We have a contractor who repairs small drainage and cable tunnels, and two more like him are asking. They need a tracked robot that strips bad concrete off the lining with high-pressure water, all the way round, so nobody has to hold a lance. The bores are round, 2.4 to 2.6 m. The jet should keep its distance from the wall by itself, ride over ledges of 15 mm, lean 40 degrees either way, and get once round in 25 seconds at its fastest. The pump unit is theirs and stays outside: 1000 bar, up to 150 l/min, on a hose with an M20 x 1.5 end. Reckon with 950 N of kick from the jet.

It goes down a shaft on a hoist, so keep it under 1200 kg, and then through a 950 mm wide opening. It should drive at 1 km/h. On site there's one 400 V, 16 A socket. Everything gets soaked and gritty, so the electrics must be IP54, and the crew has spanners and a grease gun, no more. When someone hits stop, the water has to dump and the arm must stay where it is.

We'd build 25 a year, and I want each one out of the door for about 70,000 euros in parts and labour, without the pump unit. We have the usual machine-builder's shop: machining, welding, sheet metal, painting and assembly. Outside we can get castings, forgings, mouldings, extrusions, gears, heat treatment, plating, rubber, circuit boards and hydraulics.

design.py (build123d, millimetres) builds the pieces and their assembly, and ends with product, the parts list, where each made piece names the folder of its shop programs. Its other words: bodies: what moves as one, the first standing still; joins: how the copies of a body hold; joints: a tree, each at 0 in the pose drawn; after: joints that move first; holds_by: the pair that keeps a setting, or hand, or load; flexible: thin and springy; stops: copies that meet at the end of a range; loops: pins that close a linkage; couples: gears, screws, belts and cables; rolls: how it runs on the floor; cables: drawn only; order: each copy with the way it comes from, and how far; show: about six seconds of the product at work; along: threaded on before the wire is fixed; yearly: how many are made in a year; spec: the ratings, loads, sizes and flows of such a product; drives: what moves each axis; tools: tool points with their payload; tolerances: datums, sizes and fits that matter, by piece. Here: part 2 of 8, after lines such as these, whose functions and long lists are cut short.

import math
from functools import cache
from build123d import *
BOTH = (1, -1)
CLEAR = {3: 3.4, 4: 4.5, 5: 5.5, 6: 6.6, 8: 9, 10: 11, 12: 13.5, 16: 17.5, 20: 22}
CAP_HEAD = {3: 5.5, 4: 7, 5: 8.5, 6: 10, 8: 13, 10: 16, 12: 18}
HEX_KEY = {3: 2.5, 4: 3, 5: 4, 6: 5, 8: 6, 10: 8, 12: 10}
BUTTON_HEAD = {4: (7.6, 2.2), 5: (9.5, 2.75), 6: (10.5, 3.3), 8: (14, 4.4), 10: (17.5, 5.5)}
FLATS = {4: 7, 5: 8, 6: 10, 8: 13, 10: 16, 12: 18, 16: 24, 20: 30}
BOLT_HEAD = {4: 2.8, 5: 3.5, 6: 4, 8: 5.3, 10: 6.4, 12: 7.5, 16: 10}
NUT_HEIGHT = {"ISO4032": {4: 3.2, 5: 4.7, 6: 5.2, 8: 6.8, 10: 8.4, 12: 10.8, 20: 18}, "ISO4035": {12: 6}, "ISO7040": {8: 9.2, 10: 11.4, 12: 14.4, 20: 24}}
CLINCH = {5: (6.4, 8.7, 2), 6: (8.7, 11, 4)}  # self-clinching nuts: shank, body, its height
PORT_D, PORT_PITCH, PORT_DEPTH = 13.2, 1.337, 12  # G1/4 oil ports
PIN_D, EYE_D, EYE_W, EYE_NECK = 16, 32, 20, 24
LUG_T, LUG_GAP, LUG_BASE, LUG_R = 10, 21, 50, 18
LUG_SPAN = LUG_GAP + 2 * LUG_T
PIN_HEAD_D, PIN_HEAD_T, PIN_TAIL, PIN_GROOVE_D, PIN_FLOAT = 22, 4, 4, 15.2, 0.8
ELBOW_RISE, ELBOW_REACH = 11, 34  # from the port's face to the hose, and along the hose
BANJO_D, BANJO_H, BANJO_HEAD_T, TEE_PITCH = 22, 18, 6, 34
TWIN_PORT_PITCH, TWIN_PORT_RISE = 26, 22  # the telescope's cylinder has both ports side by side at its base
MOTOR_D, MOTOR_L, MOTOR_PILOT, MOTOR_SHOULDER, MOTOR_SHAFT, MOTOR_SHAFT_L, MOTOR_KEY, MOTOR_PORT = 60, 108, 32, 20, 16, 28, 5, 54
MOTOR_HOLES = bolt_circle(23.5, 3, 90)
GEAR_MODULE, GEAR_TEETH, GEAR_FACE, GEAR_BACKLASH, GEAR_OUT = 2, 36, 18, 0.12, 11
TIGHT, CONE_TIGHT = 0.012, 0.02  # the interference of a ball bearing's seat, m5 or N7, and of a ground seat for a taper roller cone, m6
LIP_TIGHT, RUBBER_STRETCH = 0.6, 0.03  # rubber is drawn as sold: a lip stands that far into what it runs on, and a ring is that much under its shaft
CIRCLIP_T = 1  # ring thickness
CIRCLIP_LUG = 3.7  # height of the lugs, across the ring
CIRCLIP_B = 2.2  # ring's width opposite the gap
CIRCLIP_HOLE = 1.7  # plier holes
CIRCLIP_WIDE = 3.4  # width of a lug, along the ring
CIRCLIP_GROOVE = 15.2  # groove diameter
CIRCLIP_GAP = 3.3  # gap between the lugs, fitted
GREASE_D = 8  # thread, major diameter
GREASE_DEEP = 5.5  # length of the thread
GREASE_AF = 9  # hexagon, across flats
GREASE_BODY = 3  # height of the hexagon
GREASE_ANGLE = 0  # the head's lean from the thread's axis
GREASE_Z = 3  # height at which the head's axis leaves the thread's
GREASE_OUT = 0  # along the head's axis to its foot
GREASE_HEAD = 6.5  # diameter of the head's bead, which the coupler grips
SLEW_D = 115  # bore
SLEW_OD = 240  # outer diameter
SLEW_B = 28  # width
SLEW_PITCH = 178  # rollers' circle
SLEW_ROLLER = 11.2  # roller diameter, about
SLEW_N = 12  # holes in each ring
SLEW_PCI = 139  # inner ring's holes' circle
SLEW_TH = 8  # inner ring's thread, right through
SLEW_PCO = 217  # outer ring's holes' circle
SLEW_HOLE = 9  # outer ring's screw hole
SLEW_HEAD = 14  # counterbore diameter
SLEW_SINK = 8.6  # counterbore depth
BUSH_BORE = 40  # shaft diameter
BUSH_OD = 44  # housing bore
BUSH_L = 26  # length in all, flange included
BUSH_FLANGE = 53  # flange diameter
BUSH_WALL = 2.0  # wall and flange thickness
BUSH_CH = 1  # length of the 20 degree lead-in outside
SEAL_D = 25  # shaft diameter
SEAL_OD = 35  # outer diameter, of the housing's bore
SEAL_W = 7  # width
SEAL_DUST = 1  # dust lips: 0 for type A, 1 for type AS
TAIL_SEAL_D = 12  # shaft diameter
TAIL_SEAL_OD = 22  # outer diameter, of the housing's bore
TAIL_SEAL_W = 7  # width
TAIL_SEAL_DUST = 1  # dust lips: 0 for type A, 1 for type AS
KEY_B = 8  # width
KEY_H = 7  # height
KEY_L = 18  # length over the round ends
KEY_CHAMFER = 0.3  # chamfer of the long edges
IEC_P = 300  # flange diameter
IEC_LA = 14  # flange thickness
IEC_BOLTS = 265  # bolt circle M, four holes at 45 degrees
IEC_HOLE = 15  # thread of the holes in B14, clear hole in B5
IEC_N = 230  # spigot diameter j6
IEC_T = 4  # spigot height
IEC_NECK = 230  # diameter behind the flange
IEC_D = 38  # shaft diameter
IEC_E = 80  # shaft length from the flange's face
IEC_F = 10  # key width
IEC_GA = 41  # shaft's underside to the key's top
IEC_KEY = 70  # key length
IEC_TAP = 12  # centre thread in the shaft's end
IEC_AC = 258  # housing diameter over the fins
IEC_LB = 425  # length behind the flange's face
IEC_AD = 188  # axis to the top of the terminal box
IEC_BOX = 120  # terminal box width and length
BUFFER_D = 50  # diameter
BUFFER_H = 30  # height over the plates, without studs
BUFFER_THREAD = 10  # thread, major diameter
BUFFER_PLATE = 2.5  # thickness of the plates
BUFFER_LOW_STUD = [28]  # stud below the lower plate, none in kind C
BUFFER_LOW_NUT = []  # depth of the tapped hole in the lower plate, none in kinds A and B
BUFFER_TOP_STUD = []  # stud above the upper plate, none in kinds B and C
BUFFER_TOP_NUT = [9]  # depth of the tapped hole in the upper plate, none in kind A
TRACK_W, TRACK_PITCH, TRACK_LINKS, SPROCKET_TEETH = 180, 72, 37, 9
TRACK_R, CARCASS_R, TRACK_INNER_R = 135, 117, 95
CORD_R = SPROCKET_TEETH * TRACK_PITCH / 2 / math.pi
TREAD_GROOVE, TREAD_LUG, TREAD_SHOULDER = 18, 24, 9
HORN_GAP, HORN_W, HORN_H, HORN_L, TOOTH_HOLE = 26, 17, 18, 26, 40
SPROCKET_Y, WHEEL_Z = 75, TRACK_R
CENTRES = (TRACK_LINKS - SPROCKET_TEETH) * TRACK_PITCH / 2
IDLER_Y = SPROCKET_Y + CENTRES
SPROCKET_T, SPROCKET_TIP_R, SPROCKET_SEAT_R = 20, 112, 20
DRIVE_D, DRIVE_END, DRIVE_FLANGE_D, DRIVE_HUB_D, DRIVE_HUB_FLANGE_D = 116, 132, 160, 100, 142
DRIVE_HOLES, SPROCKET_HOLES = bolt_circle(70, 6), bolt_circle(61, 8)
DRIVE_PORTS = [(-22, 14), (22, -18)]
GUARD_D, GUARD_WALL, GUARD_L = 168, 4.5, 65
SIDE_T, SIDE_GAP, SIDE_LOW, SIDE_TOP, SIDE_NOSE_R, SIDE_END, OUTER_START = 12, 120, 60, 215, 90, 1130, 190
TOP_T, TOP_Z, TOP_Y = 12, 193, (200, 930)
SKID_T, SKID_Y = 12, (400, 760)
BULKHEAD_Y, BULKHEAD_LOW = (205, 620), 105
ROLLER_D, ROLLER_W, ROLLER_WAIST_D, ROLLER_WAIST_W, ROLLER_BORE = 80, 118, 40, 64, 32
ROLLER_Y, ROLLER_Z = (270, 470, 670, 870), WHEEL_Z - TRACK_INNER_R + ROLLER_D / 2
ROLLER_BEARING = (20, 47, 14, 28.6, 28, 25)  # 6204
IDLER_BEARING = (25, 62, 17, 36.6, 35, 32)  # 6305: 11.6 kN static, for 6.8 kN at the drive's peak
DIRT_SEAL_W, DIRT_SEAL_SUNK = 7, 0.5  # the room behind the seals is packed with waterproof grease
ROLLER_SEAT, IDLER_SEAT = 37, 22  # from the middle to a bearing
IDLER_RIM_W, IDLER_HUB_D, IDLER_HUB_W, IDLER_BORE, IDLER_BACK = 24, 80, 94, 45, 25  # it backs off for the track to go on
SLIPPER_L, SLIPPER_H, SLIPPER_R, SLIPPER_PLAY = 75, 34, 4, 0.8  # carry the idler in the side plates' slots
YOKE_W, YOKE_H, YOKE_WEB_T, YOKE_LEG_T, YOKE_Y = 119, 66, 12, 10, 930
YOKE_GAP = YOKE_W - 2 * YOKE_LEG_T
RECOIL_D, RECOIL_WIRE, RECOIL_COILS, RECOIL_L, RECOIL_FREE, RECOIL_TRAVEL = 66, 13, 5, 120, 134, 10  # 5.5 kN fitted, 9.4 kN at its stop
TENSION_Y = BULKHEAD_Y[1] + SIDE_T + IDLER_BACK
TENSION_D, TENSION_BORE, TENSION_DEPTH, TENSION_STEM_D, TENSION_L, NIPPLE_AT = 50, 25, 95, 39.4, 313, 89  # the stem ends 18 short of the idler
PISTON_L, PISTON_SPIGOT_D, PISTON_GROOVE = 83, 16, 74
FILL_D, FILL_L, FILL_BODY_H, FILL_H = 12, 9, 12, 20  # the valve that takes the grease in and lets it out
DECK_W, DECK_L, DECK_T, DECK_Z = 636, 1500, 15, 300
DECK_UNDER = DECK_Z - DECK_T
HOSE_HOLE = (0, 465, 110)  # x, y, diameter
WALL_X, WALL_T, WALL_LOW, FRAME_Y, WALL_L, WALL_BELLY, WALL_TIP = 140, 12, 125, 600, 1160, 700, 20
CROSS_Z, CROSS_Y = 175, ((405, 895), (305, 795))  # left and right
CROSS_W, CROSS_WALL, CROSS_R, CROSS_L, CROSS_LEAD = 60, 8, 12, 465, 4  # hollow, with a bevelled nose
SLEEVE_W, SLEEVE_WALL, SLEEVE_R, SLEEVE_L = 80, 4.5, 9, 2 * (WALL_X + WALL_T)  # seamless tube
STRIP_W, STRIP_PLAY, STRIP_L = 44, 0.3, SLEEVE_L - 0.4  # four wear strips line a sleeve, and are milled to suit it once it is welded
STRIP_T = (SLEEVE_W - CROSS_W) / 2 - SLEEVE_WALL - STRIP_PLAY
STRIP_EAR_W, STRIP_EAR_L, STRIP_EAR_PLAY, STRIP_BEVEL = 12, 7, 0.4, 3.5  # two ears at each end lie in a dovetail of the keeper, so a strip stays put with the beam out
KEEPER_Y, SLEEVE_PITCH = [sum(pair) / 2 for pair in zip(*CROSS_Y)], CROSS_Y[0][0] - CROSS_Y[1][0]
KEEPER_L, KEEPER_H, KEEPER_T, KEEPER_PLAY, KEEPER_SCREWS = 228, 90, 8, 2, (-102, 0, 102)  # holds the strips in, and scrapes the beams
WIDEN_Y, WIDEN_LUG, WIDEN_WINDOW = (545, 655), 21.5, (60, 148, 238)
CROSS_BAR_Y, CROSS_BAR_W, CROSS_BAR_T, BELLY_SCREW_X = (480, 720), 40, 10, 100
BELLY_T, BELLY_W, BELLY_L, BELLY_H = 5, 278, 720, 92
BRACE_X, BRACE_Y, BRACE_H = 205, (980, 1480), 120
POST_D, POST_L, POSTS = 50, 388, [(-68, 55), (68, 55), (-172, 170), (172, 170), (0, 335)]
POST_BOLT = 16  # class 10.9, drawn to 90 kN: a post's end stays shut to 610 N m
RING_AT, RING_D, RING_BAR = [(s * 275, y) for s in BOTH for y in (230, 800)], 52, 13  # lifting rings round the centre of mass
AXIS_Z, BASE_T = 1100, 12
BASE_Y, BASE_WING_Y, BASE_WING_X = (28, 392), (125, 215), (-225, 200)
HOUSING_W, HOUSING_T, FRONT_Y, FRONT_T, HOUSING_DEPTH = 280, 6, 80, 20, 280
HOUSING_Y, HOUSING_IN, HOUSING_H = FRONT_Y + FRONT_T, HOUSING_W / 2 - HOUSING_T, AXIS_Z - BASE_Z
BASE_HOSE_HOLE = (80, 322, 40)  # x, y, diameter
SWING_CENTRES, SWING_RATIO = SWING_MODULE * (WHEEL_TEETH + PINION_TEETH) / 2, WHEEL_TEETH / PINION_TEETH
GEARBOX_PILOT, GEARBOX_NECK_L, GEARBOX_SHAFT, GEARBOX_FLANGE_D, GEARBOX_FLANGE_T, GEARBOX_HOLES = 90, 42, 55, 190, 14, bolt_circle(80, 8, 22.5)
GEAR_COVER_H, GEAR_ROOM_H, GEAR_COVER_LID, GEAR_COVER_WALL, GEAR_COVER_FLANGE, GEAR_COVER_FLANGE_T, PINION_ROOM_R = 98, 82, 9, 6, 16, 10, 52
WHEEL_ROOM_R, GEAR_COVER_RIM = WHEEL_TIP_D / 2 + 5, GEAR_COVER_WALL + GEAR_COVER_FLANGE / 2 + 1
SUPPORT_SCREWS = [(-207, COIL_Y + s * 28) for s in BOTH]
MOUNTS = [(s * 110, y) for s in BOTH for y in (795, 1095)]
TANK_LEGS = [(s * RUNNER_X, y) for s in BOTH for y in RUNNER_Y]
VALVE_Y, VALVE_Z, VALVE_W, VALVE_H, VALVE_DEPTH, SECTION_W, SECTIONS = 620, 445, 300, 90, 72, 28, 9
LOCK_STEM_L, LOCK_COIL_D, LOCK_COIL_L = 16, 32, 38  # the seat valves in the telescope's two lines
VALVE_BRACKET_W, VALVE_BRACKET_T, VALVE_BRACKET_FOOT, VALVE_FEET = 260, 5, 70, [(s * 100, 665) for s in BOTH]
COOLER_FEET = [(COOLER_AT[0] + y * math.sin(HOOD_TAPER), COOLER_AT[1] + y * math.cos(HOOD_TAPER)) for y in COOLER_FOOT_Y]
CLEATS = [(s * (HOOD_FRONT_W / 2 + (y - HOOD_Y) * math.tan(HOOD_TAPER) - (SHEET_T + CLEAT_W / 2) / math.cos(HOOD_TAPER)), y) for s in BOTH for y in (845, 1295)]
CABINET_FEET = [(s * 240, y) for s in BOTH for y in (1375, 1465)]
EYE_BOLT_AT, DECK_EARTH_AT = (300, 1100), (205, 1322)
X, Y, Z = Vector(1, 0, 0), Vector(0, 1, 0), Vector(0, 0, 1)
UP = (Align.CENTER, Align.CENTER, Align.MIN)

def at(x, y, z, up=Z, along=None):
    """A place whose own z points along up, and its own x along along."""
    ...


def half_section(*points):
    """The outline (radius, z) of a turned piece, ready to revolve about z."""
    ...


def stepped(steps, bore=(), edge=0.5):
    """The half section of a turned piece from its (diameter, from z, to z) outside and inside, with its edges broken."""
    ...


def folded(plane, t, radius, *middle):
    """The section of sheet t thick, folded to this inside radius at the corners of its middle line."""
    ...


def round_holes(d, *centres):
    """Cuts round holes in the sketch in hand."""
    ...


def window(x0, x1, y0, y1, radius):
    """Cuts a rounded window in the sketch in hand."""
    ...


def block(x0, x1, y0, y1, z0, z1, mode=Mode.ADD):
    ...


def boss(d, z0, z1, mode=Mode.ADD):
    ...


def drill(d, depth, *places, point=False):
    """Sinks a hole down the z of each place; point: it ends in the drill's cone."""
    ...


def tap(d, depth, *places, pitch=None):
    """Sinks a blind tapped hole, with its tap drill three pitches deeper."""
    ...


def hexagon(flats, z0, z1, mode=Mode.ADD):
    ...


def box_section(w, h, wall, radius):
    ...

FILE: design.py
FILTER_PORT = at(35, 0, 42, X, -Y)
ACCUMULATOR_PORT = at(VALVE_W / 2 - 11, VALVE_H / 2, VALVE_DEPTH / 2, Y)


# ---------------------------------------------------------------- Standard parts


def fastener_sizes(name):
    """"ISO4762 M8x30" gives "ISO4762", 8 and 30."""
    kind, size = name.split(" M")
    d, _, length = size.partition("x")
    return kind, int(d), int(length or 0)


@cache
def make_fastener(name):
    kind, d, length = fastener_sizes(name)
    with BuildPart() as part:
        if kind in NUT_HEIGHT:
            hexagon(FLATS[d], 0, NUT_HEIGHT[kind][d])
            boss(d, 0, NUT_HEIGHT[kind][d], Mode.SUBTRACT)
        else:
            revolve(half_section((0, -length), (d / 2 - 0.5, -length), (d / 2, 0.5 - length), (d / 2, 0), (0, 0)), Axis.Z)
        if kind == "ISO4762":
            revolve(half_section((0, 0), (CAP_HEAD[d] / 2, 0), (CAP_HEAD[d] / 2, 0.9 * d), (CAP_HEAD[d] / 2 - 0.1 * d, d), (0, d)), Axis.Z)
            hexagon(HEX_KEY[d], 0.45 * d, d, Mode.SUBTRACT)
        elif kind == "ISO4017":
            hexagon(FLATS[d], 0, BOLT_HEAD[d])
        elif kind == "ISO7380":
            head, high = BUTTON_HEAD[d]
            revolve(half_section((0, 0), (head / 2, 0), (head / 2, 0.15 * high), (0.36 * head, 0.7 * high), (0.24 * head, high), (0, high)), Axis.Z)
            hexagon(0.6 * d, 0.3 * high, high, Mode.SUBTRACT)
        elif kind == "ISO10642":
            revolve(half_section((0, -0.62 * d), (d / 2, -0.62 * d), (1.12 * d, 0), (0, 0)), Axis.Z)
            hexagon(0.6 * d, -0.4 * d, 0, Mode.SUBTRACT)
        elif kind == "ISO4026":
            hexagon(d / 2, -0.6 * d, 0, Mode.SUBTRACT)
    return part.part


def make_clinch_nut(d):
    shank, body, height = CLINCH[d]
    with BuildPart() as nut:
        boss(shank, -0.9, 0)
        boss(body, 0, height)
        boss(d, -0.9, height, Mode.SUBTRACT)
    return nut.part


def make_grommet(hole, bore, wall):
    """Its flange lies on z = 0."""
    with BuildPart() as ring:
        revolve(stepped([(hole, -wall - 3, 0), (hole + 8, 0, 3)], [(bore, -wall - 3, 3)], 0.8), Axis.Z)
    return ring.part


def make_ring(bore, outside, width):
    """A bearing's ring, a washer or a spacer."""
    with BuildPart() as ring:
        revolve(stepped([(outside, 0, width)], [(bore, 0, width)], 0.3), Axis.Z)
    return ring.part


def make_shaft_seal(shaft, outside, width):
    r, h = shaft / 2, (outside - shaft) / 2
    with BuildPart() as seal:
        revolve(half_section((r + 0.2 * h, 0), (r + h, 0), (r + h, width), (r + 0.72 * h, width), (r + 0.72 * h, 0.3 * width), (r + 0.36 * h, 0.3 * width),
                             (r + 0.36 * h, 0.95 * width), (r + 0.2 * h, 0.95 * width), (r - LIP_TIGHT, 0.72 * width), (r + 0.2 * h, 0.3 * width)), Axis.Z)
    return seal.part


def taper_geometry(sizes):
    """The rollers' lean and half angle, their distance from where all cones meet, and that point's height."""
    bore, outside, width, inner, _, roller, _, lean = sizes
    reach = (bore + outside) / 4 / math.sin(math.radians(lean))
    return math.radians(lean), math.atan(roller / 2 / reach), reach, width - 0.53 * inner - reach * math.cos(math.radians(lean))


def make_taper_cup(sizes):
    """The outer ring of a taper roller bearing, its back on z = 0."""
    lean, half, _, apex = taper_geometry(sizes)
    slope, width = math.tan(lean + half), sizes[4]
    with BuildPart() as cup:
        boss(sizes[1], 0, width)
        fillet(cup.edges().filter_by(GeomType.CIRCLE).sort_by(Axis.Z)[0], 1)
        Cone(0.04 - apex * slope, 0.04 + (width - apex) * slope, width, align=UP, mode=Mode.SUBTRACT)
    return cup.part


def make_taper_cone(sizes):
    """Its inner ring with rollers and cage; its back is at the bearing's whole width."""
    bore, outside, width, inner, _, roller, count, _ = sizes
    lean, half, reach, apex = taper_geometry(sizes)
    low, high, long = width - 0.87 * inner, width - 0.19 * inner, 0.68 * inner
    r_low, r_high = [(z - apex) * math.tan(lean - half) + 0.05 for z in (low, high)]
    cage, flare = (bore + outside) / 4 + 0.2 * roller, 0.41 * inner * math.tan(lean)
    with BuildPart() as cone:
        with Locations((0, 0, (low + high) / 2)):
            Cone(cage - flare, cage + flare, 0.82 * inner)
            Cone(cage - flare - 0.12 * roller, cage + flare - 0.12 * roller, 0.82 * inner, mode=Mode.SUBTRACT)
        with Locations(*[Rot(0, 0, 360 * k / count) * Pos(0, 0, apex) * Rot(0, math.degrees(lean), 0) * Pos(0, 0, reach) for k in range(count)]):
            Cone((reach - long / 2) * math.tan(half), (reach + long / 2) * math.tan(half), long)
        revolve(half_section((bore / 2, width - inner), (r_low + 0.12 * roller, width - inner), (r_low + 0.12 * roller, low), (r_low, low), (r_high, high),
                             (r_high + 0.35 * roller, high), (r_high + 0.35 * roller, width), (bore / 2, width)), Axis.Z)
        fillet(cone.edges().filter_by(GeomType.CIRCLE).group_by(Axis.Z)[-1].sort_by(SortBy.RADIUS)[0], 1)
    return cone.part


def make_dowel(d, length):
    with BuildPart() as dowel:
        revolve(stepped([(d, 0, length)], edge=0.4), Axis.Z)
    return dowel.part


def make_motor_case():
    """A mini orbital motor: its face lies on z = 0, and its ports look along x."""
    with BuildPart() as case:
        revolve(stepped([(MOTOR_D, -MOTOR_L, 0), (MOTOR_PILOT - 0.05, 0, 3)], edge=1), Axis.Z)
        boss(12, -MOTOR_L - 12, -MOTOR_L)  # the speed sensor's plug
        drill(PORT_D + 8, 1, *[port * Pos(0, 0, 1) for port in motor_ports()])
        drill(PORT_D, PORT_DEPTH, *motor_ports())
        drill(MOTOR_SHOULDER + 0.1, 33.05, (0, 0, 3))
        boss(MOTOR_SHOULDER + 4.1, -30.05, -9.95, Mode.SUBTRACT)
        drill(6, 14, *MOTOR_HOLES)
    return case.part


def motor_ports():
    """The motor's own pair, and under it that of its cross-line relief valve."""
    return [at(s * (MOTOR_D / 2 - 1), 0, -MOTOR_PORT - below, X * s) for below in (0, TEE_PITCH) for s in BOTH]


def make_motor_shaft():
    with BuildPart() as shaft:
        revolve(stepped([(MOTOR_SHOULDER + 4, -30, -10), (MOTOR_SHOULDER, -10, GEAR_OUT), (MOTOR_SHAFT, GEAR_OUT, MOTOR_SHAFT_L)]), Axis.Z)
        block(0, MOTOR_SHAFT / 2 + 2, -MOTOR_KEY / 2 + 0.02, MOTOR_KEY / 2 - 0.02, GEAR_OUT + 1, MOTOR_SHAFT_L - 1)
        drill(6, 14, (0, 0, MOTOR_SHAFT_L))
    return shaft.part


def hose_tail(rise, start, size=1, bore=6):
    """The hose's nut and ferrule along x."""
    reach = size * ELBOW_REACH
    with Locations(at(start, 0, rise, X)):
        boss(size * 10, -start, reach)
        boss(size * 16, size * 11, size * 20)
        boss(size * 13.5, size * 22, reach)
        boss(bore - 1, -start, reach, Mode.SUBTRACT)


def make_elbow(stud=PORT_D, size=1, bore=6, studs=(0,)):
    """A threaded stud with a hose end along x; a tee has a second stud."""
    rise, places = size * ELBOW_RISE, [(x, 0) for x in studs]
    with BuildPart() as elbow:
        with Locations(*places):
            boss(stud, 2 - PORT_DEPTH, 0)
        with BuildSketch():
            with Locations(*places):
                RegularPolygon(size * 8, 6, major_radius=False)
        extrude(amount=rise + size * 8)
        hose_tail(rise, studs[-1], size, bore)
        with Locations(*places):
            boss(bore, -PORT_DEPTH, rise + bore / 2 + 1, Mode.SUBTRACT)
    return elbow.part


def make_banjo():
    """It stands still while its hollow bolt is turned."""
    with BuildPart() as banjo:
        revolve(stepped([(BANJO_D, 0, BANJO_H)], edge=1), Axis.Z)
        hose_tail(BANJO_H / 2, 0)
        boss(PORT_D + 0.1, 0, BANJO_H, Mode.SUBTRACT)
    return banjo.part


def make_banjo_bolt():
    """Its head bears on z = 0."""
    end = 2 - PORT_DEPTH - BANJO_H
    with BuildPart() as bolt:
        boss(PORT_D, end, 0)
        hexagon(19, 0, BANJO_HEAD_T)
        boss(6, end, -4, Mode.SUBTRACT)
        drill(5, PORT_D, at(PORT_D / 2, 0, -BANJO_H / 2, X))
    return bolt.part


def make_lock_valve():
    """A banjo bolt with a seat valve in it; the coil's plug looks along x."""
    top = LOCK_STEM_L + LOCK_COIL_L
    with BuildPart() as valve:
        add(make_banjo_bolt())
        revolve(stepped([(13, BANJO_HEAD_T, LOCK_STEM_L), (LOCK_COIL_D, LOCK_STEM_L, top), (18, top, top + 6)], edge=1), Axis.Z)
        with Locations(at(0, 0, top - LOCK_COIL_L / 2, X)):
            boss(14, 0, LOCK_COIL_D)
    return valve.part


def cylinder_eye(x, way):
    with Locations(at(x, 0, 0, Y)):
        Cylinder(EYE_D / 2, EYE_W)
    block(x, x + way * EYE_NECK, -EYE_W / 2, EYE_W / 2, -0.4 * EYE_D, 0.4 * EYE_D)
    with Locations(at(x, 0, 0, Y)):
        Cylinder(PIN_D / 2 + 0.1, EYE_W, mode=Mode.SUBTRACT)


def cylinder_ports(sizes, facing=Z, piped=False):
    """The faces of the two oil ports; piped: both are at the base, and a pipe leads to the rod's side."""
    _, _, tube, base, piston, _, _, stroke = sizes
    first, out = EYE_NECK + base + 4, facing * (tube / 2 + 10)
    if piped:
        return [at(first, 0, 0, facing) * Pos(0, s * TWIN_PORT_PITCH / 2, tube / 2 + TWIN_PORT_RISE) for s in BOTH]
    return [at(x, out.Y, out.Z, facing) for x in (first, EYE_NECK + base + piston + stroke)]


def sensor_plug(sizes, facing):
    """The plug of a built-in stroke sensor, opposite the ports."""
    out = facing * -(sizes[2] / 2 + 14)
    return at(EYE_NECK + 9, out.Y, out.Z, -facing)


def make_barrel(sizes, facing=Z, piped=False, sensor=False):
    """A welded double-acting cylinder: its rear pin lies along y at the origin, and the rod points to +x."""
    bore, rod, tube, base, piston, gland, _, stroke = sizes
    head = EYE_NECK + base + piston + stroke
    with BuildPart() as barrel:
        with Locations(at(0, 0, 0, X)):
            boss(tube, EYE_NECK, head + gland)
        chamfer(barrel.edges().filter_by(GeomType.CIRCLE), 2)
        if sensor:
            with Locations(sensor_plug(sizes, facing)):
                boss(12, -tube / 2, 0)
        if piped:
            with BuildSketch(at(EYE_NECK + base + 4, 0, 0, facing)):
                SlotCenterToCenter(TWIN_PORT_PITCH, BANJO_D, rotation=90)
            extrude(amount=tube / 2 + TWIN_PORT_RISE)
            with Locations(at(0, 0, -tube / 2 - 3, X)):
                boss(8, EYE_NECK + base + 4, head + 10)
        else:
            with Locations(*cylinder_ports(sizes, facing)):
                boss(PORT_D + 8, -tube / 2, 0)
        drill(PORT_D, PORT_DEPTH, *cylinder_ports(sizes, facing, piped))
        with Locations(at(0, 0, 0, X)):
            boss(bore, EYE_NECK + base, head, Mode.SUBTRACT)
            boss(rod + 0.1, head, head + gland, Mode.SUBTRACT)
        cylinder_eye(0, 1)
    return barrel.part


def make_rod(sizes):
    bore, rod, _, base, piston, _, closed, _ = sizes
    with BuildPart() as part:
        with Locations(at(0, 0, 0, X)):
            boss(bore - 0.1, EYE_NECK + base, EYE_NECK + base + piston)
            boss(rod - 0.02, EYE_NECK + base, closed - EYE_NECK + 2)
        cylinder_eye(closed, -1)
    return part.part


def make_lug(height):
    with BuildPart() as lug:
        with BuildSketch():
            Polygon((-LUG_BASE / 2, 0), (LUG_BASE / 2, 0), (LUG_R, height), (-LUG_R, height), align=None)
            with Locations((0, height)):
                Circle(LUG_R)
            round_holes(PIN_D, (0, height))
        extrude(amount=LUG_T)
    return lug.part


def make_pin(grip, head_d, head_l):
    """A headed pin with a DIN 471 groove; the head bears on z = 0."""
    groove = -grip
    with BuildPart() as pin:
        revolve(stepped([(PIN_D - 0.06, -grip - PIN_TAIL, 0), (head_d, 0, head_l)]), Axis.Z)
        revolve(half_section((PIN_GROOVE_D / 2, groove - 1.1), (PIN_D, groove - 1.1), (PIN_D, groove), (PIN_GROOVE_D / 2, groove)), Axis.Z, mode=Mode.SUBTRACT)
    return pin.part


def make_cylinder_pin():
    return make_pin(LUG_SPAN + PIN_FLOAT, PIN_HEAD_D, PIN_HEAD_T)


def make_circlip_ring():
    inner = CIRCLIP_GROOVE / 2  # it sits on the groove's floor
    across = CIRCLIP_GAP / 2 + CIRCLIP_WIDE / 2  # from the middle to a plier hole
    with BuildPart() as ring:
        with BuildSketch() as flat:
            with Locations((0, 0.2 * CIRCLIP_B)):
                Circle(inner + 0.8 * CIRCLIP_B)  # off centre: the ring thins towards its lugs
            with Locations((-across, -0.6 * inner), (across, -0.6 * inner)):
                Rectangle(CIRCLIP_WIDE, inner + CIRCLIP_LUG, align=(Align.CENTER, Align.MAX))
            Circle(inner + CIRCLIP_LUG, mode=Mode.INTERSECT)
            Circle(inner, mode=Mode.SUBTRACT)
            Rectangle(CIRCLIP_GAP, inner + 2 * CIRCLIP_LUG, align=(Align.CENTER, Align.MAX), mode=Mode.SUBTRACT)
            fillet(flat.vertices(), 0.15 * CIRCLIP_B)
            down = math.sqrt((inner + CIRCLIP_LUG - CIRCLIP_HOLE) ** 2 - across**2)
            with Locations((-across, -down), (across, -down)):
                Circle(CIRCLIP_HOLE / 2, mode=Mode.SUBTRACT)  # for the pliers
        extrude(amount=CIRCLIP_T)
    return ring.part


def make_grease_nipple():
    lean = math.radians(GREASE_ANGLE)
    along = (math.sin(lean), 0, math.cos(lean))
    with BuildPart() as nipple:
        Cylinder(GREASE_D / 2, GREASE_DEEP, align=(Align.CENTER, Align.CENTER, Align.MAX))
        chamfer(nipple.edges().group_by(Axis.Z)[0], 0.6)
        with BuildSketch():
            RegularPolygon(GREASE_AF / 2, 6, major_radius=False, rotation=30)  # a flat faces +x
        extrude(amount=GREASE_BODY)
        with BuildSketch(Plane(origin=(0, 0, GREASE_Z), x_dir=(along[2], 0, -along[0]), z_dir=(0, -1, 0))):  # half the head
            f = GREASE_OUT
            Polygon((0, 0), (3, 0), (3, f), (2.45, f + 1.4), (2.45, f + 2.8), (GREASE_HEAD / 2, f + 3.8), (GREASE_HEAD / 2, f + 4.9), (1.6, f + 7.5), (0, f + 7.5), align=None)
        revolve(axis=Axis((0, 0, GREASE_Z), along))
        with Locations(Plane(origin=(0, 0, GREASE_Z), x_dir=(along[2], 0, -along[0]), z_dir=along).offset(GREASE_OUT + 7.5)):
            Cylinder(1, 1, mode=Mode.SUBTRACT)
            with Locations((0, 0, -0.9)):
                Sphere(0.9)  # the ball that closes it
        with Locations((0, 0, -GREASE_DEEP)):
            Cylinder(1.25, GREASE_DEEP + GREASE_Z, align=(Align.CENTER, Align.CENTER, Align.MIN), mode=Mode.SUBTRACT)
    return nipple.part


def make_slew_outer_ring():
    p, h, c = SLEW_PITCH / 2, SLEW_ROLLER * 0.707, SLEW_B / 2
    with BuildPart() as ring:
        with BuildSketch(Plane.XZ):
            with BuildLine():  # the V is the rollers' track
                Polyline((p + 0.25, 0), (SLEW_OD / 2, 0), (SLEW_OD / 2, SLEW_B), (p + 0.25, SLEW_B), (p + 0.25, c + h), (p + 0.25 + h, c), (p + 0.25, c - h), close=True)
            make_face()
        revolve(axis=Axis.Z)
        chamfer(ring.edges().filter_by(GeomType.CIRCLE).group_by(SortBy.RADIUS)[-1], SLEW_B * 0.05)
        with Locations((0, 0, SLEW_B)):
            with PolarLocations(SLEW_PCO / 2, SLEW_N):
                CounterBoreHole(SLEW_HOLE / 2, SLEW_HEAD / 2, SLEW_SINK)
    return ring.part


def make_slew_inner_ring():
    p, h, c = SLEW_PITCH / 2, SLEW_ROLLER * 0.707, SLEW_B / 2
    with BuildPart() as ring:
        with BuildSketch(Plane.XZ):
            with BuildLine():
                Polyline((SLEW_D / 2, 0), (p - 0.25, 0), (p - 0.25, c - h), (p, c - h), (p + h, c), (p, c + h), (p - 0.25, c + h), (p - 0.25, SLEW_B), (SLEW_D / 2, SLEW_B), close=True)
            make_face()
        revolve(axis=Axis.Z)
        chamfer(ring.edges().filter_by(GeomType.CIRCLE).group_by(SortBy.RADIUS)[0], SLEW_B * 0.05)
        with PolarLocations(SLEW_PCI / 2, SLEW_N):
            Cylinder(SLEW_TH / 2, 2 * SLEW_B, mode=Mode.SUBTRACT)  # tapped through
    return ring.part


def make_bush_bush():
    lead = BUSH_CH * math.tan(math.radians(20))
    with BuildPart() as bush:
        with Locations((0, 0, BUSH_WALL - BUSH_L)):
            Cylinder(BUSH_OD / 2, BUSH_L, align=(Align.CENTER, Align.CENTER, Align.MIN))
        chamfer(bush.edges().filter_by(GeomType.CIRCLE).sort_by(Axis.Z)[0], BUSH_CH, lead, reference=bush.faces().filter_by(GeomType.CYLINDER)[0])
        Cylinder(BUSH_FLANGE / 2, BUSH_WALL, align=(Align.CENTER, Align.CENTER, Align.MIN))
        Cylinder(BUSH_BORE / 2, 3 * BUSH_L, mode=Mode.SUBTRACT)
        fillet(bush.edges().filter_by(GeomType.CIRCLE).group_by(Axis.Z)[-1].sort_by(SortBy.RADIUS)[0], 0.9 * BUSH_WALL)  # the bend
        with Locations((0, -BUSH_FLANGE / 2, 0)):
            Box(0.1 + 0.008 * BUSH_OD, BUSH_FLANGE, 3 * BUSH_L, mode=Mode.SUBTRACT)  # the joint
    return bush.part


def make_seal_seal():
    r, h, w = SEAL_D / 2, (SEAL_OD - SEAL_D) / 2, SEAL_W  # h is the room between shaft and housing
    ring = [(0.93, 0), (1, 0.1), (1, 0.9), (0.93, 1), (0.76, 1), (0.72, 0.95), (0.72, 0.28)]
    # the lip touches the shaft at 0.72 of the width: steep (45 deg) on the oil side, shallow (25 deg) on the air side
    lip = [(0.3, 0.28), (0.25, 0.42), (0.3, 0.56), (0.3, 0.76), (0.36, 0.8), (0.36, 0.88), (0.3, 0.95), (0.23, 0.95), (0, 0.72), (0.205, 0.28), (0.22, 0)]
    with BuildPart() as seal:
        with BuildSketch(Plane.XZ):
            with BuildLine():
                Polyline(*[(r + a * h, b * w) for a, b in ring], *[(r + a * w, b * w) for a, b in lip], close=True)
            make_face()
            with Locations((r + 0.34 * w, 0.66 * w)):
                Circle(0.07 * w)  # the garter spring, in its groove, a little to the air side of the edge
            if SEAL_DUST:
                with BuildLine():
                    Polyline(*[(r + a * w, b * w) for a, b in [(0.25, 0.02), (0.25, 0.2), (0, 0.1), (0, 0.04)]], close=True)
                make_face()
        revolve(axis=Axis.Z)
    return seal.part


def make_tail_seal_seal():
    r, h, w = TAIL_SEAL_D / 2, (TAIL_SEAL_OD - TAIL_SEAL_D) / 2, TAIL_SEAL_W  # h is the room between shaft and housing
    ring = [(0.93, 0), (1, 0.1), (1, 0.9), (0.93, 1), (0.76, 1), (0.72, 0.95), (0.72, 0.28)]
    # the lip touches the shaft at 0.72 of the width: steep (45 deg) on the oil side, shallow (25 deg) on the air side
    lip = [(0.3, 0.28), (0.25, 0.42), (0.3, 0.56), (0.3, 0.76), (0.36, 0.8), (0.36, 0.88), (0.3, 0.95), (0.23, 0.95), (0, 0.72), (0.205, 0.28), (0.22, 0)]
    with BuildPart() as seal:
        with BuildSketch(Plane.XZ):
            with BuildLine():
                Polyline(*[(r + a * h, b * w) for a, b in ring], *[(r + a * w, b * w) for a, b in lip], close=True)
            make_face()
            with Locations((r + 0.34 * w, 0.66 * w)):
                Circle(0.07 * w)  # the garter spring, in its groove, a little to the air side of the edge
            if TAIL_SEAL_DUST:
                with BuildLine():
                    Polyline(*[(r + a * w, b * w) for a, b in [(0.25, 0.02), (0.25, 0.2), (0, 0.1), (0, 0.04)]], close=True)
                make_face()
        revolve(axis=Axis.Z)
    return seal.part


def make_key_key():
    with BuildPart() as key:
        with BuildSketch():
            SlotOverall(KEY_L, KEY_B)
        extrude(amount=KEY_H)
        chamfer(key.faces().sort_by(Axis.Z)[0].edges() + key.faces().sort_by(Axis.Z)[-1].edges(), KEY_CHAMFER)
    return key.part


def make_iec_housing():
    front, back = -0.19 * IEC_AC - IEC_LA, -IEC_LB + 0.4 * IEC_AC  # the finned part
    with BuildPart() as housing:
        with BuildSketch(Plane.XY.offset(front)):
            Circle(IEC_AC * 0.44)
            with PolarLocations(IEC_AC * 0.45, 36):
                Rectangle(IEC_AC * 0.1, IEC_AC * 0.018)
            Circle(IEC_AC / 2, mode=Mode.INTERSECT)
        extrude(amount=back - front)
        with Locations((0, 0, front)):
            Cylinder(IEC_AC * 0.48, IEC_AC * 0.12, align=(Align.CENTER, Align.CENTER, Align.MAX))  # front shield
            Cylinder(IEC_NECK / 2, -front, align=(Align.CENTER, Align.CENTER, Align.MIN))
        with Locations((0, 0, -IEC_LA / 2)):
            Cylinder(IEC_P / 2, IEC_LA)
        with Locations((0, 0, IEC_T / 2)):
            Cylinder(IEC_N / 2, IEC_T)
        with PolarLocations(IEC_BOLTS / 2, 4, 45):
            Cylinder(IEC_HOLE / 2, 2 * IEC_LA, mode=Mode.SUBTRACT)
        with Locations((0, IEC_AD - 1, front - IEC_BOX * 0.62)):
            Box(IEC_BOX, IEC_AD - IEC_AC * 0.4, IEC_BOX, align=(Align.CENTER, Align.MAX, Align.CENTER))  # terminal box
        with Locations((0, IEC_AD - 4, front - IEC_BOX * 0.62)):
            Box(IEC_BOX + 4, 8, IEC_BOX + 4)  # its lid
            with GridLocations(IEC_BOX - 10, 0.1, 2, 1):
                with Locations((0, 4, IEC_BOX / 2 - 5), (0, 4, 5 - IEC_BOX / 2)):
                    Box(6, 2, 6, mode=Mode.SUBTRACT)  # screws, sunk
        with Locations(Location((IEC_BOX / 2, (IEC_AD + IEC_AC / 2) / 2 - 4, front - IEC_BOX * 0.62), (0, 90, 0))):
            Cylinder(IEC_AD * 0.08, 6)  # cable entry, plugged
        Cylinder(IEC_D / 2 + 0.1, 3 * IEC_LB, mode=Mode.SUBTRACT)
    return housing.part


def make_iec_cowl():
    with BuildPart() as cowl:
        with Locations((0, 0, -IEC_LB)):
            Cylinder(IEC_AC / 2, IEC_AC * 0.4, align=(Align.CENTER, Align.CENTER, Align.MIN))
        fillet(cowl.edges().group_by(Axis.Z)[0], IEC_AC * 0.05)
        with Locations((0, 0, 3 - IEC_LB)):
            Cylinder(IEC_AC * 0.47, IEC_AC, align=(Align.CENTER, Align.CENTER, Align.MIN), mode=Mode.SUBTRACT)
        with BuildSketch(Plane.XY.offset(-IEC_LB)):
            for k in (0.36, 0.3, 0.24, 0.18, 0.12):
                Circle(IEC_AC * (k + 0.018))
                Circle(IEC_AC * (k - 0.018), mode=Mode.SUBTRACT)
            with PolarLocations(0, 3):
                Rectangle(IEC_AC, IEC_AC * 0.04, mode=Mode.SUBTRACT)  # spokes
        extrude(amount=4, mode=Mode.SUBTRACT)  # air grille
    return cowl.part


def make_iec_shaft():
    with BuildPart() as shaft:
        with Locations((0, 0, IEC_E)):
            Cylinder(IEC_D / 2, IEC_E + IEC_LB - 0.1 * IEC_AC, align=(Align.CENTER, Align.CENTER, Align.MAX))
        chamfer(shaft.edges().group_by(Axis.Z)[-1], IEC_D * 0.05)
        with Locations((0, IEC_GA - IEC_D / 2, IEC_E / 2)):
            Box(IEC_F, IEC_D / 2, IEC_KEY, align=(Align.CENTER, Align.MAX, Align.CENTER))  # key
        with Locations((0, 0, IEC_E)):
            Cylinder(IEC_TAP / 2, 4 * IEC_TAP, mode=Mode.SUBTRACT)
        with Locations((0, 0, -IEC_LB + 0.2 * IEC_AC)):
            Cylinder(IEC_AC * 0.1, IEC_AC * 0.16)  # fan
            with PolarLocations(IEC_AC * 0.22, 7):
                Box(IEC_AC * 0.28, 3, IEC_AC * 0.16)
    return shaft.part


def buffer_helper(studs, nuts):
    low = (Align.CENTER, Align.CENTER, Align.MIN)
    with BuildPart() as plate:
        Cylinder(BUFFER_D / 2 - 0.3, BUFFER_PLATE, align=low)
        for length in studs:
            with Locations((0, 0, -length)):
                Cylinder(BUFFER_THREAD / 2, length + 0.1, align=low)
            chamfer(plate.faces().sort_by(Axis.Z)[0].edges(), 0.12 * BUFFER_THREAD)
        for depth in nuts:  # a closed bush, riveted in the plate and buried in the rubber
            Cylinder(0.78 * BUFFER_THREAD, depth + 1, align=low)
            Cylinder(BUFFER_THREAD / 2, depth, align=low, mode=Mode.SUBTRACT)
    return plate.part


def make_buffer_lower_plate():
    return buffer_helper(BUFFER_LOW_STUD, BUFFER_LOW_NUT)


def make_buffer_rubber_body():
    with BuildPart() as rubber:
        with Locations((0, 0, BUFFER_H / 2)):
            Cylinder(BUFFER_D / 2, BUFFER_H - 2 * BUFFER_PLATE)
        for depth in BUFFER_LOW_NUT:
            Cylinder(0.78 * BUFFER_THREAD + 0.02, 2 * depth + 2.04, mode=Mode.SUBTRACT)
        for depth in BUFFER_TOP_NUT:
            with Locations((0, 0, BUFFER_H)):
                Cylinder(0.78 * BUFFER_THREAD + 0.02, 2 * depth + 2.04, mode=Mode.SUBTRACT)
    return rubber.part


def make_buffer_upper_plate():
    with BuildPart() as plate:
        with Locations(Location((0, 0, BUFFER_H), (180, 0, 0))):
            add(buffer_helper(BUFFER_TOP_STUD, BUFFER_TOP_NUT))
    return plate.part


# ---------------------------------------------------------------- Undercarriage


def along_track(s):
    """The place, in the track's own sketch, s along its cords; its y points outward and starts at the wheel's axis."""
    turn = math.pi * CORD_R
    s %= TRACK_LINKS * TRACK_PITCH
    if s < turn:
        return Rot(0, 0, math.degrees(s / CORD_R))
    if s < turn + CENTRES:
        return Pos(s - turn, 0) * Rot(0, 0, 180)
    if s < 2 * turn + CENTRES:
        return Pos(CENTRES, 0) * Rot(0, 0, 180 + math.degrees((s - turn - CENTRES) / CORD_R))
    return Pos(2 * (turn + CENTRES) - s, 0)


def make_track():
    """The sprocket turns about z at the origin, the idler at x = CENTRES."""
    def loop(radius, mode=Mode.ADD):
        with Locations((CENTRES / 2, 0)):
            SlotCenterToCenter(CENTRES, 2 * radius, mode=mode)

    links = lambda shift, r, each=1: [along_track((k / each + shift) * TRACK_PITCH) * Pos(0, r) for k in range(TRACK_LINKS * each)]
    with BuildPart() as track:
        for side in BOTH:
            with BuildSketch(Plane.XY.offset(side * TREAD_GROOVE / 2)):  # the two rows of lugs are staggered
                loop(CARCASS_R)
                with Locations(*links(side / 8, (CARCASS_R + TRACK_R - 2) / 2, 2)):
                    Trapezoid(TREAD_LUG + 6, TRACK_R - CARCASS_R + 6, 80)
            extrude(amount=side * (TRACK_W - TREAD_GROOVE) / 2)
        with BuildSketch():
            loop(CARCASS_R)
        extrude(amount=TREAD_GROOVE / 2, both=True)
        with BuildPart(mode=Mode.INTERSECT) as shoulders:
            with BuildSketch():
                loop(TRACK_R)
            extrude(amount=TRACK_W / 2 + 1, both=True)
            chamfer(shoulders.edges().filter_by(Plane.XY), TREAD_SHOULDER + 1)
        with BuildSketch():
            loop(TRACK_INNER_R)
        extrude(amount=TRACK_W / 2, both=True, mode=Mode.SUBTRACT)
        with BuildSketch():  # the sprocket's teeth enter between the steel cores
            with Locations(*links(0, TRACK_INNER_R + 7)):
                Rectangle(TOOTH_HOLE, 24)
        extrude(amount=HORN_GAP / 2, both=True, mode=Mode.SUBTRACT)
        for side in BOTH:
            with BuildSketch(Plane.XY.offset(side * HORN_GAP / 2)):  # guide horns on the cores
                with Locations(*links(0.5, TRACK_INNER_R + 1 - HORN_H / 2)):
                    Trapezoid(HORN_L, HORN_H + 2, 75, rotation=180)
            extrude(amount=side * HORN_W)
    return track.part


def make_sprocket():
    with BuildPart() as sprocket:
        with BuildSketch():
            Circle(SPROCKET_TIP_R)
            with PolarLocations(TRACK_INNER_R - 3 + SPROCKET_SEAT_R * 1.6, SPROCKET_TEETH, 90 + 180 / SPROCKET_TEETH):
                Circle(SPROCKET_SEAT_R * 1.6, mode=Mode.SUBTRACT)
            Circle(DRIVE_HUB_D / 2 + 0.15, mode=Mode.SUBTRACT)
            round_holes(CLEAR[10], *SPROCKET_HOLES)
        extrude(amount=SPROCKET_T)
    return sprocket.part


def make_drive_case():
    seat = SIDE_GAP / 2
    with BuildPart() as case:
        revolve(stepped([(70, -55, 24), (DRIVE_HUB_D + 10, 24, seat - 12), (DRIVE_FLANGE_D, seat - 12, seat), (DRIVE_D - 0.2, seat, DRIVE_END)], edge=1), Axis.Z)
        drill(10, 12, *pattern(Location(), DRIVE_HOLES, seat))
        drill(PORT_D, PORT_DEPTH, *pattern(Location(), DRIVE_PORTS, DRIVE_END))
    return case.part


def make_drive_hub():
    face = SPROCKET_T / 2
    with BuildPart() as hub:
        revolve(stepped([(DRIVE_HUB_D, -70, face), (DRIVE_HUB_FLANGE_D, face, 23.9)], edge=1), Axis.Z)
        boss(70.1, -55.1, 24, Mode.SUBTRACT)
        drill(10, 14, *pattern(Location(), SPROCKET_HOLES, face, -Z))
    return hub.part

def side_plate_outline(start):
    Polygon((start, SIDE_LOW), (SIDE_END - 20, SIDE_LOW), (SIDE_END, SIDE_LOW + 20), (SIDE_END, SIDE_TOP - 25), (SIDE_END - 25, SIDE_TOP), (start, SIDE_TOP), align=None)
    round_holes(CLEAR[12], *[(y, ROLLER_Z) for y in ROLLER_Y])
    half = (SLIPPER_H + SLIPPER_PLAY) / 2
    window(IDLER_Y - IDLER_BACK - SLIPPER_L / 2, SIDE_END + 2 * SLIPPER_R, WHEEL_Z - half, WHEEL_Z + half, SLIPPER_R - 1)  # the idler's slipper rides here


def make_inner_plate():
    with BuildPart() as plate:
        with BuildSketch():
            side_plate_outline(SPROCKET_Y)
            with Locations((SPROCKET_Y, WHEEL_Z)):
                Circle(SIDE_NOSE_R)
                Circle(DRIVE_D / 2 + 0.1, mode=Mode.SUBTRACT)
                round_holes(CLEAR[10], *DRIVE_HOLES)
        extrude(amount=SIDE_T)
    return plate.part


def make_outer_plate():
    with BuildPart() as plate:
        with BuildSketch():
            side_plate_outline(OUTER_START)
            window(TENSION_Y + NIPPLE_AT - 40, TENSION_Y + NIPPLE_AT + 50, WHEEL_Z - 18, WHEEL_Z + 18, 10)  # for the grease gun
        extrude(amount=SIDE_T)
    return plate.part


def make_top_plate():
    with BuildPart() as plate:
        Box(SIDE_GAP, TOP_Y[1] - TOP_Y[0], TOP_T, align=(Align.CENTER, Align.MIN, Align.MIN))
    return plate.part


def make_skid():
    length, high = SKID_Y[1] - SKID_Y[0], WHEEL_Z + TRACK_INNER_R - TOP_Z - TOP_T - 0.5
    with BuildPart() as skid:
        with BuildSketch():
            Polygon((0, 0), (length, 0), (length, 10), (length - 50, high), (50, high), (0, 10), align=None)
        extrude(amount=SKID_T)
    return skid.part


def make_bulkhead():
    with BuildPart() as bulkhead:
        with BuildSketch():
            with Locations((0, BULKHEAD_LOW)):
                Rectangle(SIDE_GAP, TOP_Z - BULKHEAD_LOW, align=(Align.CENTER, Align.MIN))
            round_holes(PISTON_SPIGOT_D + 0.3, (0, WHEEL_Z))
        extrude(amount=SIDE_T)
    return bulkhead.part


def make_drive_guard():
    with BuildPart() as guard:
        boss(GUARD_D, 0, GUARD_L)
        boss(GUARD_D - 2 * GUARD_WALL, 0, GUARD_L, Mode.SUBTRACT)
    return guard.part


def make_slide_beam():
    with BuildPart() as beam:
        extrude(box_section(CROSS_W, CROSS_W, CROSS_WALL, CROSS_R), CROSS_L)
        chamfer(beam.faces().sort_by(Axis.Z)[-1].outer_wire().edges(), CROSS_LEAD)
    return beam.part


def bearing_bores(bearing, bore, seat, end):
    return [(bearing[1] - TIGHT, -end, -seat), (bore, -seat, seat), (bearing[1] - TIGHT, seat, end)]


def make_outer_ring(bearing):
    _, outside, width, land, *_ = bearing
    return make_ring(land + 0.1, outside, width)


def make_inner_ring(bearing):
    bore, _, width, land, *_ = bearing
    return make_ring(bore, land, width)


def make_dirt_seal(bearing):
    return make_shaft_seal(bearing[4], bearing[1], DIRT_SEAL_W)


def make_roller():
    end, waist = ROLLER_W / 2, ROLLER_WAIST_W / 2
    with BuildPart() as roller:
        revolve(stepped([(ROLLER_D, -end, -waist), (ROLLER_WAIST_D, -waist, waist), (ROLLER_D, waist, end)], bearing_bores(ROLLER_BEARING, ROLLER_BORE, ROLLER_SEAT, end)), Axis.Z)
    return roller.part


def make_idler():
    end, rim = IDLER_HUB_W / 2, IDLER_RIM_W / 2
    with BuildPart() as idler:
        revolve(stepped([(IDLER_HUB_D, -end, -rim), (2 * TRACK_INNER_R, -rim, rim), (IDLER_HUB_D, rim, end)], bearing_bores(IDLER_BEARING, IDLER_BORE, IDLER_SEAT, end)), Axis.Z)
    return idler.part


def make_axle(bearing, length, seat):
    journal, end = bearing[0] + TIGHT, length / 2
    with BuildPart() as axle:
        revolve(stepped([(journal, -end, -seat), (bearing[5], -seat, seat), (journal, seat, end)]), Axis.Z)
        tap(12, 24, at(0, 0, end), at(0, 0, -end, -Z))
    return axle.part


def make_roller_axle():
    return make_axle(ROLLER_BEARING, SIDE_GAP, ROLLER_SEAT)


def make_idler_axle():
    return make_axle(IDLER_BEARING, YOKE_GAP, IDLER_SEAT)


def make_spacer(bearing, length, seat):
    bore, _, width, _, outside, _ = bearing
    return make_ring(bore + 0.1, outside, length / 2 - seat - width)


def make_roller_spacer():
    return make_spacer(ROLLER_BEARING, SIDE_GAP, ROLLER_SEAT)


def make_idler_spacer():
    return make_spacer(IDLER_BEARING, YOKE_GAP, IDLER_SEAT)


def make_slipper():
    with BuildPart() as slipper:
        with BuildSketch():
            RectangleRounded(SLIPPER_L, SLIPPER_H, SLIPPER_R)
            round_holes(CLEAR[12], (0, 0))
        extrude(amount=SIDE_T)
    return slipper.part


def make_yoke_web():
    with BuildPart() as web:
        with BuildSketch():
            Rectangle(YOKE_GAP, YOKE_H)
            round_holes(CLEAR[20], (0, 0))
        extrude(amount=YOKE_WEB_T)
    return web.part


def make_yoke_leg():
    with BuildPart() as leg:
        with BuildSketch():
            Rectangle(IDLER_Y - YOKE_Y + 6, YOKE_H, align=(Align.MAX, Align.CENTER))
            Circle(YOKE_H / 2)
            round_holes(CLEAR[12], (0, 0))
        extrude(amount=YOKE_LEG_T)
    return leg.part


def make_recoil_spring():
    with BuildPart() as spring:
        boss(RECOIL_D, 0, RECOIL_L)
        boss(RECOIL_D - 2 * RECOIL_WIRE, 0, RECOIL_L, Mode.SUBTRACT)
    return spring.part


def make_tension_cylinder():
    """Grease behind the piston pushes it, the spring and the yoke to the rear; its stem keeps the spring preloaded."""
    seat, stop = YOKE_Y - TENSION_Y - RECOIL_L, YOKE_Y - TENSION_Y - RECOIL_TRAVEL
    with BuildPart() as cylinder:
        revolve(stepped([(TENSION_D, 0, seat - 10), (RECOIL_D, seat - 10, seat), (TENSION_STEM_D, seat, stop), (20, stop, TENSION_L)]), Axis.Z)
        drill(TENSION_BORE, TENSION_DEPTH, at(0, 0, 0, -Z))
        drill(FILL_D, TENSION_D / 2, at(TENSION_D / 2, 0, NIPPLE_AT, X))
    return cylinder.part


def make_tension_valve():
    """The nipple sits in a captive spindle; one turn of that lets the grease out along x, away from the fitter."""
    with BuildPart() as valve:
        boss(FILL_D, -FILL_L, 0)
        hexagon(17, 0, FILL_BODY_H)
        boss(11, FILL_BODY_H, FILL_BODY_H + 1)
        hexagon(13, FILL_BODY_H + 1, FILL_H)
        boss(3, -FILL_L, FILL_H, Mode.SUBTRACT)
        drill(GREASE_D, GREASE_DEEP + 1, (0, 0, FILL_H))
        drill(3, 7, at(10, 0, FILL_BODY_H / 2, X))
    return valve.part


def make_tension_piston():
    d = TENSION_BORE - 0.08
    with BuildPart() as piston:
        revolve(stepped([(PISTON_SPIGOT_D, -SIDE_T, 0), (d, 0, PISTON_L)]), Axis.Z)
        revolve(half_section((10, PISTON_GROOVE - 2), (d, PISTON_GROOVE - 2), (d, PISTON_GROOVE + 2), (10, PISTON_GROOVE + 2)), Axis.Z, mode=Mode.SUBTRACT)
    return piston.part


def make_o_ring(bore, cord):
    with BuildPart() as ring:
        Torus((bore + cord) / 2, cord / 2)
    return ring.part


def make_deck():
    with BuildPart() as deck:
        with BuildSketch():
            with Locations((0, DECK_L / 2)):
                RectangleRounded(DECK_W, DECK_L, 10)
            round_holes(CLEAR[POST_BOLT], *POSTS)
            round_holes(CLEAR[12], *TANK_LEGS)
            round_holes(CLEAR[8], *CLEATS)
            round_holes(HOSE_HOLE[2], HOSE_HOLE[:2])
            round_holes(CLEAR[10], *MOUNTS)
            round_holes(10, *VALVE_FEET, EYE_BOLT_AT)
            round_holes(8, *CABINET_FEET, *COOLER_FEET, DECK_EARTH_AT)
        extrude(amount=DECK_T)
    return deck.part


def make_frame_wall():
    """The left wall, about the frame's middle; the right one is the same, turned end for end."""
    width, low, high = WIDEN_WINDOW
    with BuildPart() as wall:
        with BuildSketch():
            half = [(WALL_BELLY / 2, WALL_LOW), (WALL_L / 2, DECK_UNDER - WALL_TIP), (WALL_L / 2, DECK_UNDER)]
            Polygon(*half, *[(-y, z) for y, z in half[::-1]], align=None)
            with Locations(*[(y - FRAME_Y, CROSS_Z) for pair in CROSS_Y for y in pair]):
                RectangleRounded(SLEEVE_W + 0.4, SLEEVE_W + 0.4, SLEEVE_R, mode=Mode.SUBTRACT)
            round_holes(8, *[(y - FRAME_Y + x, CROSS_Z) for y in KEEPER_Y for x in KEEPER_SCREWS])
            window(WIDEN_Y[0] - FRAME_Y - width / 2, WIDEN_Y[0] - FRAME_Y + width / 2, low, high, 12)
        extrude(amount=WALL_T)
    return wall.part


def make_tail_brace():
    (start, end), low = BRACE_Y, DECK_UNDER - BRACE_H
    with BuildPart() as brace:
        with BuildSketch():
            Polygon((start, DECK_UNDER), (start + 60, low), (start + 240, low), (end, DECK_UNDER - WALL_TIP), (end, DECK_UNDER), align=None)
        extrude(amount=WALL_T)
    return brace.part


def make_sleeve():
    with BuildPart() as sleeve:
        extrude(box_section(SLEEVE_W, SLEEVE_W, SLEEVE_WALL, SLEEVE_R), SLEEVE_L)
    return sleeve.part


def strip_blank(t):
    with BuildPart() as blank:
        with BuildSketch():
            Rectangle(STRIP_L + 2 * STRIP_EAR_L, STRIP_W)
            with GridLocations(STRIP_L + 2 * STRIP_EAR_L, 0, 2, 1):
                Rectangle(2 * STRIP_EAR_L, STRIP_W - 2 * STRIP_EAR_W, mode=Mode.SUBTRACT)
        extrude(amount=t)
    return blank.part


def make_wear_strip():
    """Its back lies on z = 0; the bevel is the dovetail along its flanks, and the beam's lead-in at its ends."""
    with BuildPart() as strip:
        Box(STRIP_L + 2 * STRIP_EAR_L, STRIP_W, STRIP_T, align=UP)
        chamfer(strip.edges().group_by(Axis.Z)[-1], STRIP_BEVEL)
        add(strip_blank(STRIP_T), mode=Mode.INTERSECT)
    return strip.part


def make_keeper():
    tooth, flank = STRIP_W / 2 - STRIP_EAR_W - STRIP_EAR_PLAY, STRIP_W / 2 + STRIP_EAR_PLAY
    face, back = CROSS_W / 2 + STRIP_PLAY, SLEEVE_W / 2 - SLEEVE_WALL + 1
    notch = [(tooth, face), (flank - STRIP_BEVEL, face), (flank, face + STRIP_BEVEL), (flank, back), (tooth, back)]
    with BuildPart() as keeper:
        with BuildSketch():
            RectangleRounded(KEEPER_L, KEEPER_H, 8)
            with GridLocations(SLEEVE_PITCH, 0, 2, 1):
                RectangleRounded(CROSS_W + KEEPER_PLAY, CROSS_W + KEEPER_PLAY, CROSS_R, mode=Mode.SUBTRACT)
                with PolarLocations(0, 4):
                    for s in BOTH:
                        Polygon(*[(s * x, y) for x, y in notch[::s]], align=None, mode=Mode.SUBTRACT)
            round_holes(CLEAR[8], *[(x, 0) for x in KEEPER_SCREWS])
        extrude(amount=KEEPER_T)
    return keeper.part


def make_cross_bar():
    with BuildPart() as bar:
        with BuildSketch():
            Rectangle(2 * WALL_X, CROSS_BAR_W)
            round_holes(8, (-BELLY_SCREW_X, 0), (BELLY_SCREW_X, 0))
        extrude(amount=CROSS_BAR_T)
    return bar.part


def make_belly_guard():
    end, mid = (BELLY_L - BELLY_T) / 2, BELLY_T / 2
    with BuildPart() as guard:
        extrude(folded(Plane.YZ, BELLY_T, 2 * BELLY_T, (-end, BELLY_H), (-end, mid), (end, mid), (end, BELLY_H)), BELLY_W / 2, both=True)
        drill(CLEAR[8], BELLY_T, *[(x * BELLY_SCREW_X, y - FRAME_Y, BELLY_T) for x in BOTH for y in CROSS_BAR_Y])
    return guard.part


def make_widening_lug():
    return make_lug(WIDEN_LUG)


def make_pillar(d, length, screw):
    with BuildPart() as pillar:
        revolve(stepped([(d, 0, length)], edge=1), Axis.Z)
        tap(screw, 2 * screw + 2, at(0, 0, length), at(0, 0, 0, -Z))
    return pillar.part


def make_post():
    return make_pillar(POST_D, POST_L, POST_BOLT)


def make_lifting_ring():
    """A saddle to weld on, with its ring folded flat toward -y."""
    with BuildPart() as ring:
        with BuildSketch(Plane.YZ):
            Trapezoid(44, 2 * RING_BAR, 65, align=(Align.CENTER, Align.MIN))
        extrude(amount=16, both=True)
        with Locations((0, 3 - RING_D / 2, RING_BAR / 2 + 3)):
            Torus(RING_D / 2, RING_BAR / 2)
    return ring.part


# ---------------------------------------------------------------- Turntable


def make_base_plate():
    half, (front, rear), (near, far) = HOUSING_W / 2 + HOUSING_T, BASE_Y, BASE_WING_Y
    flank = lambda s, x: [(s * half, front), (s * half, near), (x, near), (x, far), (s * half, far), (s * half, rear)]
    with BuildPart() as plate:
        with BuildSketch() as outline:
            Polygon(*flank(1, BASE_WING_X[1]), *flank(-1, BASE_WING_X[0])[::-1], align=None)
            fillet(outline.vertices(), 6)
            round_holes(CLEAR[POST_BOLT], *POSTS)
            round_holes(8, *SUPPORT_SCREWS)
            round_holes(BASE_HOSE_HOLE[2], BASE_HOSE_HOLE[:2])
        extrude(amount=BASE_T)
    return plate.part


def housing_outline(radius, mode=Mode.ADD):
    """Round on top, about the turntable's axis."""
    Circle(radius, mode=mode)
    Rectangle(2 * radius, HOUSING_H, align=(Align.CENTER, Align.MAX), mode=mode)


def gearbox_holes():
    return [(x, y - SWING_CENTRES) for x, y in GEARBOX_HOLES]


def front_plate_blank():
    with BuildPart() as plate:
        with BuildSketch():
            housing_outline(HOUSING_W / 2)
            Circle(WHEEL_ROOM_R + GEAR_COVER_WALL + GEAR_COVER_FLANGE)
            round_holes(GEARBOX_PILOT, (0, -SWING_CENTRES))
        extrude(amount=-FRONT_T)
    return plate.part
